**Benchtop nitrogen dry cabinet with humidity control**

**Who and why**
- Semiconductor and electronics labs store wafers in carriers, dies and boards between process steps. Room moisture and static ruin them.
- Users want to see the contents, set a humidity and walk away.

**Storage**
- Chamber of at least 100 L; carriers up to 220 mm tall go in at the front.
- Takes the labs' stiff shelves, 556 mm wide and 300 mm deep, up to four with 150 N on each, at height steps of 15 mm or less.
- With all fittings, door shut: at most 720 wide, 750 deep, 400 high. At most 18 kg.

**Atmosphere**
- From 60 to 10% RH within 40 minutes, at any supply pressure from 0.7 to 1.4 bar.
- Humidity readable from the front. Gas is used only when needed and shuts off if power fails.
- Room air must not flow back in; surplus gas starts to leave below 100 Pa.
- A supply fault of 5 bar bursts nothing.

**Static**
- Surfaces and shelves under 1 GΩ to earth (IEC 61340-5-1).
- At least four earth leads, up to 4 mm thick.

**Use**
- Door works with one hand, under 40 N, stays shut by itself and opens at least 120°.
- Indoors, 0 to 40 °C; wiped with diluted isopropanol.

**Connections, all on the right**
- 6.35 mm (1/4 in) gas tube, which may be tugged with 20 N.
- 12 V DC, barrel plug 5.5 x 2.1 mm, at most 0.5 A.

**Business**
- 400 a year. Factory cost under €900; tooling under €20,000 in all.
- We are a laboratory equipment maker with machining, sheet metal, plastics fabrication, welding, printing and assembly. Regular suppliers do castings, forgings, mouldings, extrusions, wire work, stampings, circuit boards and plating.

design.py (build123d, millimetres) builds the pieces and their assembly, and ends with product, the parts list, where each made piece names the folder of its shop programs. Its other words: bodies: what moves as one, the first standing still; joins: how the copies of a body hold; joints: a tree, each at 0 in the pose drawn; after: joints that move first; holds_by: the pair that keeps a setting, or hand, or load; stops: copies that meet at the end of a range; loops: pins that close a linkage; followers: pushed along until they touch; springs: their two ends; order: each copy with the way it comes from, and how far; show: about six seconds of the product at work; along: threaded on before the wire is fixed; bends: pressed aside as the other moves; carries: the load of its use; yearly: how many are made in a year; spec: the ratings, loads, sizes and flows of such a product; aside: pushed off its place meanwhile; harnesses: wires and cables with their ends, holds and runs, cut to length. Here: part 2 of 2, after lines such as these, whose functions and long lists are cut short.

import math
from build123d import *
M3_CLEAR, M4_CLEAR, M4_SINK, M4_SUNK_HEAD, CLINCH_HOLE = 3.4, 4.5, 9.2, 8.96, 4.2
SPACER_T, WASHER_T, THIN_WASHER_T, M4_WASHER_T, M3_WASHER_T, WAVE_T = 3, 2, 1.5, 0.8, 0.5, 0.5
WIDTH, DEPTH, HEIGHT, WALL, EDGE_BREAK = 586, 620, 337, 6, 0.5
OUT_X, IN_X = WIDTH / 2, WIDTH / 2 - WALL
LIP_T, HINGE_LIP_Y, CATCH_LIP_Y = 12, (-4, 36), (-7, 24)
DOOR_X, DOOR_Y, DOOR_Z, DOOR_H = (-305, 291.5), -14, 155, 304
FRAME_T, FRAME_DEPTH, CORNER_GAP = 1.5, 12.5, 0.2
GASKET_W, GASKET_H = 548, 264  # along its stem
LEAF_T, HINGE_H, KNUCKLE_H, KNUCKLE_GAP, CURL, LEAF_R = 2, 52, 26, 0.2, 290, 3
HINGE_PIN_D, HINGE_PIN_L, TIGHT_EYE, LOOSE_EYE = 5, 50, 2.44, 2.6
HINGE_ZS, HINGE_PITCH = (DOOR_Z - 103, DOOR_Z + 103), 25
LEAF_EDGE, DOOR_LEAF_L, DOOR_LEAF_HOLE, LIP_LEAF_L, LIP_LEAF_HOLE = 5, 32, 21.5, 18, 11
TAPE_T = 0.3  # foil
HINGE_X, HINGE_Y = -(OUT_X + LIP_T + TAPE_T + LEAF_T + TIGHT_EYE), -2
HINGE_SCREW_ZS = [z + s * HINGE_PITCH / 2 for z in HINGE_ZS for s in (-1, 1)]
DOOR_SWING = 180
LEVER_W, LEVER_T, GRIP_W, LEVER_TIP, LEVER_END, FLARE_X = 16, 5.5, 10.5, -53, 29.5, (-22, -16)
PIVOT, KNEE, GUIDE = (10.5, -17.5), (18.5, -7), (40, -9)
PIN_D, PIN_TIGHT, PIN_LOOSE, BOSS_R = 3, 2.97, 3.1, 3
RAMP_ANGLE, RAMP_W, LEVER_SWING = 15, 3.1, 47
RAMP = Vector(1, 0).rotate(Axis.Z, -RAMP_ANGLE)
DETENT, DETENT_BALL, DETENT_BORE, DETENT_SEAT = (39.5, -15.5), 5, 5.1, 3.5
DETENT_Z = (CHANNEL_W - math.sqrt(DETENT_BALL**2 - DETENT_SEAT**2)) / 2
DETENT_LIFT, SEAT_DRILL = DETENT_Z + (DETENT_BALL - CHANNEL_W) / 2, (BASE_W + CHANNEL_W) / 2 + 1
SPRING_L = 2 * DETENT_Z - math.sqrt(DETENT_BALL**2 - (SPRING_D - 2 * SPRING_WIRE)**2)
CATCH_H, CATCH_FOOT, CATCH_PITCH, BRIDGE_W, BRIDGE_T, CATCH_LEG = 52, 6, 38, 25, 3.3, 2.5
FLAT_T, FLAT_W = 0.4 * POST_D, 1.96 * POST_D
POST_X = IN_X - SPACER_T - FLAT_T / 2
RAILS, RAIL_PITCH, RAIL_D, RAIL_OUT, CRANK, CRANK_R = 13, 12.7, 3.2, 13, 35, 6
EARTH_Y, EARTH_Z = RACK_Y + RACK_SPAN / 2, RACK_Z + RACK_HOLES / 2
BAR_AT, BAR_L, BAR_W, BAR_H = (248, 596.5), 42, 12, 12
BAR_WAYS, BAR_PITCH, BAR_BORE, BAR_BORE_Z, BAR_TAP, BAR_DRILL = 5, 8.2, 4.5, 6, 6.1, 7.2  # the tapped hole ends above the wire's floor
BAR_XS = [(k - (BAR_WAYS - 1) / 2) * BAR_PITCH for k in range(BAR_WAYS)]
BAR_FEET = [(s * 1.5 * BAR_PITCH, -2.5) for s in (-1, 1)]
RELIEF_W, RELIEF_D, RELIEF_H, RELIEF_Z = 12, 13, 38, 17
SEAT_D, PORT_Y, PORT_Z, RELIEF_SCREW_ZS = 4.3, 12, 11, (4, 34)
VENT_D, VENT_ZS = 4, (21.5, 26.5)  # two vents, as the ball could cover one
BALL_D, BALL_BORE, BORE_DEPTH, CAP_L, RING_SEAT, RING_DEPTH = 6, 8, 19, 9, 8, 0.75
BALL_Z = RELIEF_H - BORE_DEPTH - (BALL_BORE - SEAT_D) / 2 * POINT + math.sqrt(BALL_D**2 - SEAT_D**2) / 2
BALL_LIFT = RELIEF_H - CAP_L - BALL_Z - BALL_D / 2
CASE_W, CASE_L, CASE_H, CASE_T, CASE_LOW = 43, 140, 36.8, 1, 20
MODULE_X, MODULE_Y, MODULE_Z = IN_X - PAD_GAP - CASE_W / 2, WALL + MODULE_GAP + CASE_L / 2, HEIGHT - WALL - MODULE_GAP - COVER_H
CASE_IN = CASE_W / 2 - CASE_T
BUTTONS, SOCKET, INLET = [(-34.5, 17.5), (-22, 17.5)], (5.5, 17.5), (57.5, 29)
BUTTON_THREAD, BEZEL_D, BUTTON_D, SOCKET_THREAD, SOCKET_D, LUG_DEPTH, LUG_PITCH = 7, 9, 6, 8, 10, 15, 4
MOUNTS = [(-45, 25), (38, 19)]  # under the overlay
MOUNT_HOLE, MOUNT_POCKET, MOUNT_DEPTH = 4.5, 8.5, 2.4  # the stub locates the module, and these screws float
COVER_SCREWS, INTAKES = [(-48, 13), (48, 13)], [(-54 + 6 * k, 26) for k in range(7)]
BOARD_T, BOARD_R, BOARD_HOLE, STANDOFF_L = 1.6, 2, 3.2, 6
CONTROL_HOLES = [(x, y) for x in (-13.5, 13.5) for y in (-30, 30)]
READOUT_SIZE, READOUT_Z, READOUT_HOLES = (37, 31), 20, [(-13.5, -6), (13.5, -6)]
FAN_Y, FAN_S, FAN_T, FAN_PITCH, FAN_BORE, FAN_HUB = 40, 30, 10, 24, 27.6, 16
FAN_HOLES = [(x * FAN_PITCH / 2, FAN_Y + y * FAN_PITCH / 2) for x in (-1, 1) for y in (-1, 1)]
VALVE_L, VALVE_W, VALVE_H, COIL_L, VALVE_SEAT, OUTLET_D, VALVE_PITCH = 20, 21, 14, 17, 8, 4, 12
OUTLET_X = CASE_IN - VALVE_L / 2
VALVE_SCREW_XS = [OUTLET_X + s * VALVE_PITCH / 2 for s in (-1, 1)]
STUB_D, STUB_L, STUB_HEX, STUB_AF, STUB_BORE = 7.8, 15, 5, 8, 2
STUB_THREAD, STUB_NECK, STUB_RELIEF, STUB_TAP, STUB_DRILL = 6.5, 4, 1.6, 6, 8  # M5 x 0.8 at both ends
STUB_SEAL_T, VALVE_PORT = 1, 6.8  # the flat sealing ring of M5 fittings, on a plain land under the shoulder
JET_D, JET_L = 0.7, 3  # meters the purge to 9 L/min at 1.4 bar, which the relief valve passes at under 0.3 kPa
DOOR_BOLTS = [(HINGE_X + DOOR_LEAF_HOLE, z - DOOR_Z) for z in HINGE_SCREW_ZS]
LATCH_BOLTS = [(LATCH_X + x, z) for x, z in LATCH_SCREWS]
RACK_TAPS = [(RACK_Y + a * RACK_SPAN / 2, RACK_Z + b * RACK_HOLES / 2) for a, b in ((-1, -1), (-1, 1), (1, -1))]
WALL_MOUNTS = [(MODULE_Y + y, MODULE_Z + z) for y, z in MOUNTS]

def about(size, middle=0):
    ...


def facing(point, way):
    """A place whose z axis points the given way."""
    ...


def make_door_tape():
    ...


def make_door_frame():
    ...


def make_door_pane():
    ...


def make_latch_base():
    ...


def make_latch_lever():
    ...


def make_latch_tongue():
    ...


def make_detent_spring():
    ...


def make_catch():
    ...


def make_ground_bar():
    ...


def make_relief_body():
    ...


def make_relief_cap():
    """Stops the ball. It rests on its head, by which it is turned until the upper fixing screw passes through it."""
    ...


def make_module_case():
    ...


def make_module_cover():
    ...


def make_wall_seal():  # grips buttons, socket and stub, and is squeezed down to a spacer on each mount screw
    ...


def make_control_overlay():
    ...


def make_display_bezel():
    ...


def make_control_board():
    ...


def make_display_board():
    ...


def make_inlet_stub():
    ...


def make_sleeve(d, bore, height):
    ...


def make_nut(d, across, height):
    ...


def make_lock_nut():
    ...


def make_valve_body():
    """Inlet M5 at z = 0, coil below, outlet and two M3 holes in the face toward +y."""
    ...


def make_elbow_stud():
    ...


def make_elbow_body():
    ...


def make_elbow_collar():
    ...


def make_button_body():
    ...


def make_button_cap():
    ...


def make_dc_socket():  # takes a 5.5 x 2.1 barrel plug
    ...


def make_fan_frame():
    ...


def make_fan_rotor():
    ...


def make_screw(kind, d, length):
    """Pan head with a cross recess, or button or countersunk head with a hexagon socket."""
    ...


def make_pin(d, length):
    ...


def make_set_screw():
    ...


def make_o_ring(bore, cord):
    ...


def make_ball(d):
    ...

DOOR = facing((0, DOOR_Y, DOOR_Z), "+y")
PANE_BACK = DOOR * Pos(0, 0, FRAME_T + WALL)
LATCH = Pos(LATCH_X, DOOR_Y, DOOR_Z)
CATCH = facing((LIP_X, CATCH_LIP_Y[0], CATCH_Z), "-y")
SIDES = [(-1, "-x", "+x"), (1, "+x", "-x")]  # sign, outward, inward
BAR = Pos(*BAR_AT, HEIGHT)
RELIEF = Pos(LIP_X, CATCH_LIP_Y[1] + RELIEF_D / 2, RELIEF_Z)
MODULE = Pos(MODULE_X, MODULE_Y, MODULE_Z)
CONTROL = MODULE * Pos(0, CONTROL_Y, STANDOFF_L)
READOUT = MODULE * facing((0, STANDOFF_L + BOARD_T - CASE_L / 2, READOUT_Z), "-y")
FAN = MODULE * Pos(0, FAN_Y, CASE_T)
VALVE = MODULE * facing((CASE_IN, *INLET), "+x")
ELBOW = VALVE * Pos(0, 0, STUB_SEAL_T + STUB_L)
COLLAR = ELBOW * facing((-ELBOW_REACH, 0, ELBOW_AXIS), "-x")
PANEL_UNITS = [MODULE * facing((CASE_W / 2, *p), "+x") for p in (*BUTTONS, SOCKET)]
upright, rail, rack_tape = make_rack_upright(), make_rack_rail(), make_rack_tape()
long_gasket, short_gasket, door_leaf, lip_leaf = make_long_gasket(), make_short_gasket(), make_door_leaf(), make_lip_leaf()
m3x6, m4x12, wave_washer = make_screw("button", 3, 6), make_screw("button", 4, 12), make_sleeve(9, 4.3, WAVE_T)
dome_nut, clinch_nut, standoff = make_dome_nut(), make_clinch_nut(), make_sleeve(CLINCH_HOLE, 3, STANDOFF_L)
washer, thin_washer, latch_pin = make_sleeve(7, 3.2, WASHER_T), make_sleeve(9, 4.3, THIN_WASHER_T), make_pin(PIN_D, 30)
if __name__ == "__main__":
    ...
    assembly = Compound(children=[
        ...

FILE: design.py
        *[facing((s * (OUT_X + TAPE_T), EARTH_Y, EARTH_Z), way) * make_sleeve(9, 4.3, M4_WASHER_T) for s, way, _ in SIDES],  # Earth washer
        *[facing((s * (POST_X - FLAT_T / 2), *p), way) * make_screw("pan", 4, 12) for s, _, way in SIDES for p in RACK_TAPS],  # Rack screw
        *[facing((s * (OUT_X + TAPE_T + M4_WASHER_T), EARTH_Y, EARTH_Z), way) * make_screw("pan", 4, 16) for s, way, _ in SIDES],  # Earth screw
        *[facing((s * (POST_X - FLAT_T / 2), EARTH_Y, EARTH_Z), way) * wave_washer for s, _, way in SIDES],  # Wave washer
        *[facing((s * (POST_X - FLAT_T / 2 - WAVE_T), EARTH_Y, EARTH_Z), way) * dome_nut for s, _, way in SIDES],  # Dome nut
        *[Location((s * OUT_X, EARTH_Y, HEIGHT), 90 - 90 * s) * rack_tape for s in (-1, 1)],  # Rack tape
        Location((-OUT_X - LIP_T, HINGE_Y + LIP_LEAF_HOLE, HEIGHT), 180) * make_door_tape(),  # Door tape-1
        BAR * make_ground_bar(),  # Ground bar-1
        *[BAR * Pos(x, 0, BAR_H + 3.5) * make_set_screw() for x in BAR_XS],  # Terminal screw
        *[BAR * facing((*p, -WALL), "-z") * washer for p in BAR_FEET],  # Bar washer
        *[BAR * facing((*p, -WALL - WASHER_T), "-z") * make_screw("button", 3, 12) for p in BAR_FEET],  # Bar screw
        RELIEF * make_relief_body(),  # Relief body-1
        RELIEF * Pos(0, 0, BALL_Z) * make_ball(BALL_D),  # Relief ball-1
        RELIEF * Pos(0, 0, RELIEF_H - CAP_L) * make_relief_cap(),  # Relief cap-1
        RELIEF * facing((0, (RING_DEPTH - RELIEF_D) / 2, PORT_Z), "+y") * make_o_ring(6, 1),  # Relief O-ring-1
        *[RELIEF * facing((0, RELIEF_D / 2, z), "+y") * make_screw("button", 3, 20) for z in RELIEF_SCREW_ZS],  # Relief screw
        DOOR * make_door_frame(),  # Door frame-1
        DOOR * Pos(0, 0, FRAME_T) * make_door_pane(),  # Door pane-1
        *[PANE_BACK * Rot(0, 0, a) * Pos(0, GASKET_H / 2) * long_gasket for a in (0, 180)],  # Long gasket
        *[PANE_BACK * Rot(0, 0, a) * Pos(0, GASKET_W / 2) * short_gasket for a in (90, 270)],  # Short gasket
        *[Pos(HINGE_X, HINGE_Y, z) * door_leaf for z in HINGE_ZS],  # Door leaf
        *[Pos(HINGE_X, HINGE_Y, z) * lip_leaf for z in HINGE_ZS],  # Lip leaf
        *[Pos(HINGE_X, HINGE_Y, z - HINGE_PIN_L / 2) * make_pin(HINGE_PIN_D, HINGE_PIN_L) for z in HINGE_ZS],  # Hinge pin
        *[PANE_BACK * Pos(*p, (M4_SUNK_HEAD - M4_SINK) / 2) * make_screw("sunk", 4, 14) for p in DOOR_BOLTS],  # Door screw
        *[facing((HINGE_X + TIGHT_EYE, HINGE_Y + LIP_LEAF_HOLE, z), "-x") * m4x12 for z in HINGE_SCREW_ZS],  # Hinge screw
        *[DOOR * facing((*p, -LEAF_T), "-z") * wave_washer for p in DOOR_BOLTS],  # Wave washer
        *[DOOR * facing((*p, -LEAF_T - WAVE_T), "-z") * dome_nut for p in DOOR_BOLTS],  # Dome nut
        LATCH * make_latch_base(),  # Latch base-1
        LATCH * make_latch_lever(),  # Latch lever-1
        LATCH * make_latch_tongue(),  # Latch tongue-1
        *[LATCH * Pos(*p, -15) * latch_pin for p in (PIVOT, GUIDE)],  # Latch pin
        LATCH * Pos(*KNEE, -LEVER_W / 2) * make_pin(PIN_D, LEVER_W),  # Knee pin-1
        LATCH * Pos(*DETENT, -SPRING_L / 2) * make_detent_spring(),  # Detent spring-1
        *[LATCH * Pos(*DETENT, z) * make_ball(DETENT_BALL) for z in (-DETENT_Z, DETENT_Z)],  # Detent ball
        *[PANE_BACK * Pos(*p) * washer for p in LATCH_BOLTS],  # Sealing washer
        *[PANE_BACK * Pos(*p, WASHER_T) * make_screw("button", 3, 14) for p in LATCH_BOLTS],  # Latch screw
        CATCH * make_catch(),  # Catch-1
        *[CATCH * Pos(0, y, CATCH_FOOT) * make_screw("button", 4, 16) for y in about(CATCH_PITCH)],  # Catch screw
        MODULE * make_module_case(),  # Module case-1
        MODULE * make_module_cover(),  # Module cover-1
        *[MODULE * facing((CASE_IN, *p), "-x") * clinch_nut for p in MOUNTS],  # Clinch nut
        *[MODULE * facing((-CASE_IN, *p), "+x") * clinch_nut for p in COVER_SCREWS],  # Clinch nut
        *[CONTROL * Pos(*p, -STANDOFF_L) * standoff for p in CONTROL_HOLES],  # Standoff
        *[READOUT * facing((*p, BOARD_T + STANDOFF_L), "-z") * standoff for p in READOUT_HOLES],  # Standoff
        CONTROL * make_control_board(),  # Control board-1
        READOUT * make_display_board(),  # Display board-1
        *[CONTROL * Pos(*p, BOARD_T) * m3x6 for p in CONTROL_HOLES],  # Module screw
        *[READOUT * facing((*p, 0), "-z") * m3x6 for p in READOUT_HOLES],  # Module screw
        *[MODULE * facing((x, CASE_L / 2, INLET[1]), "+y") * m3x6 for x in VALVE_SCREW_XS],  # Module screw
        *[MODULE * facing((-CASE_W / 2 - CASE_T, *p), "-x") * m3x6 for p in COVER_SCREWS],  # Module screw
        FAN * make_fan_frame(),  # Fan frame-1
        FAN * make_fan_rotor(),  # Fan rotor-1
        *[MODULE * facing((*p, 0), "-z") * make_screw("button", 3, 16) for p in FAN_HOLES],  # Fan screw
        *[MODULE * Pos(*p, CASE_T + FAN_T) * make_lock_nut() for p in FAN_HOLES],  # Fan nut
        VALVE * make_valve_body(),  # Solenoid valve-1
        VALVE * facing((0, 0, -VALVE_SEAT), "-z") * make_pin(4, 14),  # Valve plunger-1
        VALVE * Pos(0, 0, STUB_SEAL_T) * make_inlet_stub(),  # Inlet stub-1
        VALVE * make_sleeve(STUB_D, 5, STUB_SEAL_T),  # Stub sealing ring-1
        ELBOW * make_elbow_stud(),  # Elbow stud-1
        ELBOW * make_elbow_body(),  # Elbow body-1
        COLLAR * make_elbow_collar(),  # Elbow collar-1
        *[place * make_button_body() for place in PANEL_UNITS[:2]],  # Button body
        *[place * make_button_cap() for place in PANEL_UNITS[:2]],  # Button cap
        *[place * facing((0, 0, -CASE_T), "-z") * make_nut(BUTTON_THREAD, 9, 2) for place in PANEL_UNITS[:2]],  # Button nut
        PANEL_UNITS[2] * make_dc_socket(),  # DC socket-1
        PANEL_UNITS[2] * facing((0, 0, -CASE_T), "-z") * make_nut(SOCKET_THREAD, 10, 2),  # Socket nut-1
        MODULE * facing((0, -CASE_L / 2, 0), "-y") * make_display_bezel(),  # Display bezel-1
        MODULE * Location(Plane.YZ.offset(CASE_W / 2)) * make_wall_seal(),  # Wall seal-1
        *[MODULE * facing((CASE_W / 2, *p), "+x") * thin_washer for p in MOUNTS],  # Mount spacer
        MODULE * Location(Plane.YZ.offset(OUT_X - MODULE_X)) * make_control_overlay(),  # Control overlay-1
        *[facing((OUT_X - MOUNT_DEPTH, *p), "+x") * make_sleeve(7, 3.2, M3_WASHER_T) for p in WALL_MOUNTS],  # Mount washer
        *[facing((OUT_X - MOUNT_DEPTH + M3_WASHER_T, *p), "+x") * make_screw("button", 3, 8) for p in WALL_MOUNTS],  # Mount screw
    ])


# ---- Product

def point(place, x=0, y=0, z=0):
    return list((place * Pos(x, y, z)).position)


def copies(name, last, first=1):
    return [f"{name}-{k}" for k in range(first, last + 1)]


def thread(d, pitch, start, end, male=False):
    return {"male": male, "d": d, "pitch": pitch, "from": start, "to": end}


def unit(name, material, finish, grams, *threads):
    return {"bought": name, "material": material, "finish": finish, "grams": grams, **({"threads": threads} if threads else {})}


def put(names, way=None, travel=40):
    names = [names] if isinstance(names, str) else names
    return {"put": names, **({"from": way, "travel": travel} if way else {})}


def lugs(copy, place):
    return {"on": copy, "by": "solder", "at": point(place, -1, 0, 1 - LUG_DEPTH), "out": ABOVE,
            "pins": {str(k + 1): point(place, -1, y, 1 - LUG_DEPTH) for k, y in enumerate(about(LUG_PITCH))}}


def leads(copy, x, y, z):
    return {"on": copy, "by": "lead", "at": point(MODULE, x, y, z), "out": FRONT, "row": RIGHT, "pitch": 1.5}


def harness(name, ref, amps, branches, wires):
    """From a plug on the control board: branches are {name: (end, length, way point)}, wires (net, far pin, wire) from pin 1 on."""
    return {"name": name, "after": "Module screw-8",
            "ends": {"plug": {"board": "Control board-1", "ref": ref}, **{key: end for key, (end, _, _) in branches.items()}},
            "runs": [["plug", length, point(MODULE, *via), key] for key, (_, length, via) in branches.items()],
            "wires": [[net, f"plug.{k + 1}", pin, wire, amps] for k, (net, pin, wire) in enumerate(wires)]}


RIGHT, LEFT, REAR, FRONT, ABOVE, BELOW = [1, 0, 0], [-1, 0, 0], [0, 1, 0], [0, -1, 0], [0, 0, 1], [0, 0, -1]
STEEL, SOFT_METAL = "stainless steel 304", "aluminium 1050-H14"
MADE = [
    (["Floor", "Top", "Back", "Front face", "Left side", "Right side", "Hinge lip", "Catch lip", "Door pane",
      "Shelf strip", "Door stop"], "PVC", "#93a3b8 clear plastic"),  # dissipative grade, at most 0.1 GΩ, as are TPE, acetal and PET below
    (["Door frame", "Door leaf", "Lip leaf", "Module case", "Module cover"], STEEL, "stainless steel"),
    (["Rack upright", "Rack rail", "Detent spring"], STEEL, "stainless steel"),  # hard-drawn wire
    (["Latch base", "Latch lever", "Latch tongue", "Catch"], "brass CC754S", "chrome"),
    (["Long gasket", "Short gasket"], "TPE", "black rubber"),  # dissipative grade, as soft as plain TPE
    (["Rack tape", "Door tape"], SOFT_METAL, "aluminium"),  # adhesive of at most 0.1 GΩ
    (["Relief body", "Relief cap"], "acetal (POM)", "black plastic"),  # dissipative grade
    (["Control overlay", "Display bezel", "Rack label"], "PET", "black plastic"),  # dissipative grade, adhesive too
    (["Control board"], "FR4", "green plastic"),
    (["Display board"], "FR4", "black plastic"),
    (["Wall seal"], "foam", "black rubber"),  # closed-cell EPDM sponge
    (["Ground bar"], "brass C360", "blackened steel"),
    (["Inlet stub"], "brass C360", "brass")]
STANDARD = {"Rack screw": "ISO7045 M4x12", "Earth screw": "ISO7045 M4x16", "Dome nut": "DIN1587 M4", "Hinge screw": "ISO7380 M4x12",
            "Latch screw": "ISO7380 M3x14", "Module screw": "ISO7380 M3x6", "Fan screw": "ISO7380 M3x16", "Fan nut": "ISO10511 M3",
            "Relief screw": "ISO7380 M3x20", "Hinge pin": "ISO2338 5x50", "Latch pin": "ISO2338 3x30", "Knee pin": "ISO2338 3x16",
            "Door screw": "ISO10642 M4x14", "Earth washer": "ISO7089 M4", "Wave washer": "DIN137 M4", "Mount screw": "ISO7380 M3x8",
            "Mount washer": "ISO7089 M3"}
HARDENED = {"Clinch nut": "CLINCH M3", "Standoff": "STANDOFF M3x6", "Detent ball": f"BALL {DETENT_BALL}"}  # 400 series, which clinches in 304
BLACKENED = {"Terminal screw": "ISO4026 M4x8", "Bar screw": "ISO7380 M3x12", "Catch screw": "ISO7380 M4x16"}
FAN_UNIT = "axial fan 30 x 30 x 10, 12 V, 7 m3/h"
VALVE_UNIT = "miniature solenoid valve 2/2, closed at rest, M5, orifice 1.6, 6 bar, 12 V 2 W"
ELBOW_UNIT = "push-in elbow M5 with sealing ring, 1/4 in tube, 10 bar"
BUTTON_UNIT = "sealed panel push button 7 mm, momentary, IP67, 24 V 0.1 A"
PIECES = {
    **{name: {"folder": name.lower().replace(" ", "_"), "material": material, "finish": finish}
       for names, material, finish in MADE for name in names},
    **{name: {"bought": size, "material": STEEL, "finish": "stainless steel"} for name, size in STANDARD.items()},
    **{name: {"bought": size, "material": STEEL, "finish": "blackened steel"} for name, size in BLACKENED.items()},
    **{name: {"bought": size, "material": "stainless steel 420", "finish": "stainless steel"} for name, size in HARDENED.items()},
    "Relief O-ring": {"bought": "ORING 6x1", "material": "rubber NBR"},
    "Stub sealing ring": unit("flat sealing ring for M5 fittings, 5 x 7.8 x 1, nylon, 10 bar", "PA6", "light grey plastic", 0.03),
    "Sealing washer": unit("nylon washer 3.2 x 7 x 2", "PA6", "light grey plastic", 0.1),
    # these three are metal: they bond module, racks and ground bar to the dissipative inner skin
    "Mount spacer": unit("aluminium spacer 4.3 x 9 x 1.5", SOFT_METAL, "aluminium", 0.2),
    "Rack spacer": unit("aluminium spacer 4.3 x 9 x 3", SOFT_METAL, "aluminium", 0.4),
    "Bar washer": unit("aluminium washer 3.2 x 7 x 2", SOFT_METAL, "aluminium", 0.2),
    "Relief ball": unit("ground polypropylene ball 6 mm", "PP", "white plastic", 0.1),
    "Fan frame": unit(FAN_UNIT, "PBT-GF30", "black plastic", 5.2),
    "Fan rotor": unit(FAN_UNIT, "PBT-GF30", "dark grey plastic", 3.6),
    "Solenoid valve": unit(VALVE_UNIT, "brass", "nickel", 45, thread(5, 0.8, [0, 0, 0], [0, 0, -VALVE_PORT]),
                           *[thread(3, 0.5, [0, 11.5, x - CASE_IN], [0, 5.5, x - CASE_IN]) for x in VALVE_SCREW_XS]),
    "Valve plunger": unit(VALVE_UNIT, "stainless steel 430", "stainless steel", 1.4),
    "Elbow stud": unit(ELBOW_UNIT, "brass", "brass", 3, thread(5, 0.8, [0, 0, 0], [0, 0, -4], True)),
    "Elbow body": unit(ELBOW_UNIT, "PBT", "light grey plastic", 3),
    "Elbow collar": unit(ELBOW_UNIT, "acetal (POM)", "#f03c14 plastic", 0.3),
    "Button body": unit(BUTTON_UNIT, "brass", "black plastic", 3, thread(BUTTON_THREAD, 0.75, [0, 0, 0], [0, 0, 4 - LUG_DEPTH], True)),
    "Button cap": unit(BUTTON_UNIT, "PA6", "#c0181e plastic", 0.3),
    "Button nut": unit("thin panel nut M7x0.75, hexagon 9, 2 thick", "brass", "nickel", 0.6, thread(BUTTON_THREAD, 0.75, [0, 0, 0], [0, 0, 2])),
    "DC socket": unit("sealed DC barrel socket 5.5 x 2.1, panel, M8, IP67, 24 V 2 A", "brass", "black plastic", 4,
                      thread(SOCKET_THREAD, 0.75, [0, 0, 0], [0, 0, 4 - LUG_DEPTH], True)),
    "Socket nut": unit("thin panel nut M8x0.75, hexagon 10, 2 thick, brass", "brass", "nickel", 0.7,
                       thread(SOCKET_THREAD, 0.75, [0, 0, 0], [0, 0, 2]))}
PIECES["Inlet stub"]["threads"] = [thread(5, 0.8, [0, 0, -STUB_SEAL_T - STUB_RELIEF], [0, 0, -STUB_THREAD], True),
                                   thread(5, 0.8, [0, 0, STUB_L], [0, 0, STUB_L - STUB_TAP])]

SHELL_SEAMS = ([(a, b) for a in ("Floor", "Top") for b in ("Back", "Front face", "Left side", "Right side")]
               + [(a, b) for a in ("Back", "Front face") for b in ("Left side", "Right side")]
               + [("Hinge lip", "Left side"), ("Catch lip", "Right side"), ("Hinge lip", "Front face"), ("Catch lip", "Front face")])
GASKETS = copies("Long gasket", 2) + copies("Short gasket", 2)
GAS_IN, GAS_OUT = point(COLLAR, z=-6), point(RELIEF, 0, RELIEF_D / 2 - 1, VENT_ZS[0])
DETENTS = [("lower detent", "Detent ball-1", point(LATCH, *DETENT, -SPRING_L / 2), ABOVE),
           ("upper detent", "Detent ball-2", point(LATCH, *DETENT, SPRING_L / 2), BELOW)]


def wall_steps(k, side, inward):
    """A rack is welded, and screwed to its side panel while that lies flat."""
    return [{"group": f"rack {k + 1}", "steps": [put(copies("Rack upright", 2 * k + 2, 2 * k + 1)),
                                                 put(copies("Rack rail", RAILS * (k + 1), RAILS * k + 1), inward)]},
            {"group": f"wall {k + 1}", "steps": [put(side), put(copies("Rack spacer", 4 * k + 4, 4 * k + 1), inward),
                                                 put(copies("Shelf strip", 2 * k + 2, 2 * k + 1), inward),
                                                 put(f"@rack {k + 1}", inward), put(copies("Rack screw", 3 * k + 3, 3 * k + 1), inward)]}]


def earth_steps(n, inward, outward):
    return [put(f"Rack tape-{n}", ABOVE, 100), put(f"Earth washer-{n}", outward), put(f"Earth screw-{n}", outward),
            *[{"put": [f"{name}-{n}"], "path": [[60 * inward[0], 0, 0], [0, -DEPTH, 0]]} for name in ("Wave washer", "Dome nut")]]


product = {
    "name": "Nitrogen dry cabinet with humidity control",
    "yearly": 400,
    "pieces": PIECES,
    "bodies": {
        "cabinet": ["Floor-1"],
        "door": ["Door frame-1", "Door pane-1", *GASKETS, *copies("Door leaf", 2), *copies("Door screw", 4), *copies("Dome nut", 6, 3),
                 *copies("Wave washer", 6, 3), "Latch base-1", "Latch pin-1", *copies("Latch screw", 4), *copies("Sealing washer", 4)],
        "lever": ["Latch lever-1", "Knee pin-1"], "tongue": ["Latch tongue-1", "Latch pin-2", "Detent spring-1"],
        **{name: [ball] for name, ball, _, _ in DETENTS},
        "ball": ["Relief ball-1"], "plunger": ["Valve plunger-1"], "rotor": ["Fan rotor-1"],
        "up button": ["Button cap-1"], "down button": ["Button cap-2"]},
    "joins": [
        *[[f"{a}-1", f"{b}-1", "glue"] for a, b in SHELL_SEAMS],  # solvent cement
        *[[f"Rack rail-{k + 1}", f"Rack upright-{2 * (k // RAILS) + n}", "weld"] for k in range(2 * RAILS) for n in (1, 2)],  # resistance butt welds
        *[[a, b, "weld"] for a in GASKETS[:2] for b in GASKETS[2:]],  # mitres fused on a hot plate
        *[[name, "Door pane-1", "snap"] for name in GASKETS],
        ["Rack tape-1", "Left side-1", "glue"], ["Rack tape-2", "Right side-1", "glue"], ["Door tape-1", "Hinge lip-1", "glue"],
        *[[name, "Top-1", "glue"] for name in ("Rack tape-1", "Rack tape-2", "Door tape-1")],
        ["Control overlay-1", "Right side-1", "glue"], ["Display bezel-1", "Module case-1", "glue"],
        ["Rack label-1", "Front face-1", "glue"],
        *[[f"Shelf strip-{k + 1}", f"{('Left', 'Right')[k // 2]} side-1", "glue"] for k in range(4)],  # solvent cement
        *[[name, "Left side-1", "glue"] for name in copies("Door stop", 2)],  # solvent cement
        # every screw that passes the gas boundary is bedded in neutral silicone, which lets go for service
        ["Earth screw-1", "Left side-1", "glue"], ["Earth screw-2", "Right side-1", "glue"],
        *[[name, "Top-1", "glue"] for name in copies("Bar screw", 2)],
        *[[name, "Door pane-1", "glue"] for name in copies("Latch screw", 4)],
        *[[f"Rack screw-{k + 1}", f"{('Left', 'Right')[k // 3]} side-1", "glue"] for k in range(6)],
        *[[f"Mount screw-{k}", f"Clinch nut-{k}", "glue"] for k in (1, 2)],
        *[[f"Hinge pin-{k}", f"Lip leaf-{k}", "press"] for k in (1, 2)],
        ["Latch pin-1", "Latch base-1", "press"], ["Latch pin-2", "Latch tongue-1", "press"], ["Knee pin-1", "Latch lever-1", "press"],
        *[[name, "Module case-1", "press"] for name in copies("Clinch nut", 4) + copies("Standoff", 6)]],  # self-clinching
    "joints": [
        {"name": "door", "type": "hinge", "on": "cabinet", "moves": "door", "at": [HINGE_X, HINGE_Y, DOOR_Z], "axis": BELOW,
         "range": [0, DOOR_SWING], "after": {"lever": LEVER_SWING}, "holds_by": ["Latch tongue-1", "Catch-1"]},
        {"name": "lever", "type": "hinge", "on": "door", "moves": "lever", "at": point(LATCH, *PIVOT), "axis": ABOVE, "range": [0, LEVER_SWING],
         "holds_by": ["Detent ball-1", "Latch base-1"]},
        {"name": "knee", "type": "hinge", "on": "lever", "moves": "tongue", "at": point(LATCH, *KNEE), "axis": ABOVE},
        *[{"name": name, "type": "slide", "on": "tongue", "moves": name, "at": at, "axis": way, "range": [0, DETENT_LIFT]}
          for name, _, at, way in DETENTS],
        {"name": "relief", "type": "slide", "on": "cabinet", "moves": "ball", "at": point(RELIEF, z=BALL_Z), "axis": ABOVE,
         "range": [0, BALL_LIFT], "holds_by": "load"},  # the ball's own weight
        {"name": "valve", "type": "slide", "on": "cabinet", "moves": "plunger", "at": point(VALVE, z=-VALVE_SEAT), "axis": LEFT, "range": [0, 1]},
        {"name": "fan", "type": "hinge", "on": "cabinet", "moves": "rotor", "at": point(FAN), "axis": ABOVE},
        *[{"name": name, "type": "slide", "on": "cabinet", "moves": name + " button", "at": point(place), "axis": LEFT, "range": [0, 1]}
          for name, place in zip(("up", "down"), PANEL_UNITS)]],
    "loops": [{"between": ["door", "tongue"], "type": "slot", "at": point(LATCH, *GUIDE), "axis": ABOVE, "along": list(RAMP)}],
    "followers": [{"joint": name, "between": [ball, "Latch base-1"], "toward": -1} for name, ball, _, _ in DETENTS],
    "springs": [{"copy": "Detent spring-1", **{end: [name, at] for end, (name, _, at, _) in zip(("from", "to"), DETENTS)}}],
    "bends": [[name, "Front face-1"] for name in GASKETS],  # the hollow bulb is drawn free
    "stops": [
        {"joint": "door", "at": 0, "between": ["Short gasket-2", "Front face-1"]},  # no hard stop: the latch holds the door on its gasket
        {"joint": "door", "at": DOOR_SWING, "between": ["Door frame-1", "Door stop-1"]},
        {"joint": "lever", "at": 0, "between": ["Latch lever-1", "Latch base-1"]},
        {"joint": "lever", "at": LEVER_SWING, "between": ["Latch pin-2", "Latch base-1"]},
        {"joint": "relief", "at": 0, "between": ["Relief ball-1", "Relief body-1"]},
        {"joint": "relief", "at": BALL_LIFT, "between": ["Relief ball-1", "Relief cap-1"]}],
    "order": [
        *wall_steps(0, "Left side-1", RIGHT), *wall_steps(1, "Right side-1", LEFT),
        {"group": "roof", "steps": [put("Top-1"), put("Ground bar-1", ABOVE), put(copies("Bar washer", 2), BELOW),
                                    put(copies("Bar screw", 2), BELOW), put(copies("Terminal screw", BAR_WAYS), ABOVE)]},
        put("Floor-1"), put("@wall 1", ABOVE), put("@wall 2", ABOVE), put("Back-1", REAR), put("Front face-1", FRONT), put("@roof", ABOVE),
        put("Hinge lip-1", LEFT), put("Catch lip-1", RIGHT), *earth_steps(1, RIGHT, LEFT), *earth_steps(2, LEFT, RIGHT),
        {"group": "module", "steps": [
            put("Module case-1"),
            {"put": copies("Clinch nut", 2), "path": [[-8, 0, 0], [0, 0, 40]]},
            {"put": copies("Clinch nut", 4, 3), "path": [[8, 0, 0], [0, 0, 40]]},
            put(copies("Standoff", 4), BELOW), put(copies("Standoff", 6, 5), FRONT), put("Display bezel-1", FRONT),
            {"put": ["Display board-1"], "path": [[0, 3, 0], [0, 0, 45]]},
            {"put": copies("Module screw", 6, 5), "path": [[0, 12, 0], [0, 0, 40]]},
            {"put": ["Control board-1"], "path": [[0, 0, 2], [0, 12, 0], [0, 0, 45]]}, put(copies("Module screw", 4), ABOVE),
            put(["Fan frame-1", "Fan rotor-1"], ABOVE), put(copies("Fan screw", 4), BELOW), put(copies("Fan nut", 4), ABOVE),
            put(["Button body-1", "Button cap-1"], RIGHT), {"put": ["Button nut-1"], "path": [[-17, 0, 0], [0, 0, 40]]},
            put(["Button body-2", "Button cap-2"], RIGHT), put("DC socket-1", RIGHT),
            {"put": ["Button nut-2", "Socket nut-1"], "path": [[-17, 0, 0], [0, 0, 40]]},
            put(["Solenoid valve-1", "Valve plunger-1"], ABOVE), put(copies("Module screw", 8, 7), REAR),
            put("Module cover-1", ABOVE), put(copies("Module screw", 10, 9), LEFT),
            put("Wall seal-1", RIGHT), put(copies("Mount spacer", 2), RIGHT)]},
        {"put": ["@module"], "path": [[-60, 0, 0], [0, 0, -80], [0, -200, 0]]},
        put(copies("Mount washer", 2), RIGHT), put(copies("Mount screw", 2), RIGHT),  # tightened once the stub is in
        {"group": "inlet", "steps": [put("Inlet stub-1"), put("Stub sealing ring-1", LEFT)]},
        put("@inlet", RIGHT), put("Control overlay-1", RIGHT), put("Rack label-1", FRONT),
        put(["Elbow stud-1", "Elbow body-1", "Elbow collar-1"], RIGHT),
        {"group": "relief valve", "steps": [put("Relief body-1"), put("Relief ball-1", ABOVE), put("Relief cap-1", ABOVE),
                                            put("Relief O-ring-1", FRONT)]},
        {"put": ["@relief valve"], "path": [[0, 5, 0], [30, 0, 0]]},
        {"put": copies("Relief screw", 2), "path": [[0, 25, 0], [40, 0, 0]]},
        {"group": "latch", "steps": [
            put("Latch lever-1"), put("Latch tongue-1", RIGHT), put("Knee pin-1", ABOVE),
            put("Detent spring-1", ABOVE), put("Detent ball-1", BELOW), put("Detent ball-2", ABOVE),
            {**put("Latch base-1", REAR), "aside": {ball: [0, 0, DETENT_LIFT * way[2]] for _, ball, _, way in DETENTS}},
            put(copies("Latch pin", 2), ABOVE)]},
        {"group": "gasket", "steps": [put(GASKETS[:2]), put(GASKETS[2], LEFT), put(GASKETS[3], RIGHT)]},
        {"group": "door", "steps": [
            put("Door frame-1"), put("Door pane-1", REAR), put("@latch", FRONT), put(copies("Sealing washer", 4), REAR),
            put(copies("Latch screw", 4), REAR), put(copies("Door leaf", 2), FRONT), put(copies("Door screw", 4), REAR),
            put(copies("Wave washer", 6, 3), FRONT), put(copies("Dome nut", 6, 3), FRONT),
            put("@gasket", REAR), put(copies("Lip leaf", 2), REAR), put("Hinge pin-1", BELOW, 80), put("Hinge pin-2", ABOVE, 80)]},
        put("Door tape-1", LEFT), put(copies("Door stop", 2), LEFT), put("@door", FRONT, 60), put(copies("Hinge screw", 4), LEFT),
        put("Catch-1", FRONT), put(copies("Catch screw", 2), FRONT)],
    "harnesses": [
        harness("Supply", "J1", 0.3, {"socket": (lugs("DC socket-1", PANEL_UNITS[2]), 30, (1, 5.5, 28))},
                [("VIN", "socket.1", "AWG26 red"), ("GND", "socket.2", "AWG26 black")]),  # centre pin positive
        harness("Valve", "J2", 0.17, {"coil": (leads("Solenoid valve-1", -13, INLET[0] - VALVE_H / 2, INLET[1]), 65, (-13, 15, 29))},
                [("+12V", "coil.1", "AWG26 red"), ("COIL", "coil.2", "AWG26 black")]),
        harness("Fan", "J3", 0.07, {"fan": (leads("Fan frame-1", 0, FAN_Y - FAN_S / 2, CASE_T + 1.5), 35, (1, 17, 21))},
                [("+12V", "fan.1", "AWG28 red"), ("GND", "fan.2", "AWG28 black")]),
        harness("Buttons", "J4", 0.001, {"up": (lugs("Button body-1", PANEL_UNITS[0]), 40, (-3, -32, 29)),
                                         "down": (lugs("Button body-2", PANEL_UNITS[1]), 40, (-3, -24, 29))},
                [("UP", "up.1", "AWG28 white"), ("GND", "up.2", "AWG28 black"), ("DOWN", "down.1", "AWG28 blue"), ("GND", "down.2", "AWG28 black")]),
        harness("Display", "J5", 0.05, {"display": ({"board": "Display board-1", "ref": "J1"}, 30, (1, -44, 24))},
                [("+5V", "display.1", "AWG28 red"), ("GND", "display.2", "AWG28 black"), ("SDA", "display.3", "AWG28 blue"),
                 ("SCL", "display.4", "AWG28 yellow")])],
    "show": [
        {"move": {"lever": LEVER_SWING}, "seconds": 0.6}, {"move": {"door": 110}, "seconds": 1.5},
        {"move": {"door": 0}, "seconds": 1.5}, {"move": {"lever": 0}, "seconds": 0.6},
        {"light": True, "move": {"up": 1}, "seconds": 0.3},  # display and fan run whenever there is power
        {"move": {"up": 0, "down": 1}, "seconds": 0.3},
        {"move": {"down": 0, "valve": 1}, "seconds": 0.3},
        {"move": {"fan": 1440, "relief": BALL_LIFT}, "seconds": 1.2, "steady": True}, {"move": {"valve": 0, "relief": 0}, "seconds": 0.4}],
    "carries": [{"on": ["Rack rail-7", "Rack rail-20"], "newtons": 200}],  # a stiff shelf, which bears on the rails at their cranks
    "spec": {
        "size": [682, 655, 353], "volts": 12, "watts": 4, "bar": 1.4, "range_c": [0, 40], "meets": ["N2"],
        "wetted": ["Elbow body-1", "Elbow stud-1", "Inlet stub-1", "Solenoid valve-1", "Relief body-1", "Relief ball-1"],  # and all that faces the chamber
        "loads": [{"in": "Inlet stub-1", "bar": 5.5},  # the shell's limit is not reached in use: the door gasket lifts and vents first
                  *[{"in": f"{name}-1", "bar": 0.034} for name in ("Top", "Floor", "Back", "Front face", "Left side", "Right side")]],
        "mates": [["Elbow collar-1", "quick coupling 6.35", point(COLLAR, z=3.8), ABOVE]],  # a push-in socket for bare tube
        "flows": [{"of": "nitrogen", "bar": 1.4, "in": GAS_IN, "out": point(MODULE, OUTLET_X, CASE_L / 2 - 2, INLET[1]),
                   "open": {"valve": 1}, "shut": {"valve": 0}, "bore": JET_D},
                  {"of": "nitrogen", "bar": 0.0007, "in": [IN_X + 1, PORT_Y, RELIEF_Z + PORT_Z], "out": GAS_OUT,
                   "open": {"relief": BALL_LIFT}, "shut": {"relief": 0}, "bore": 3}]},
}
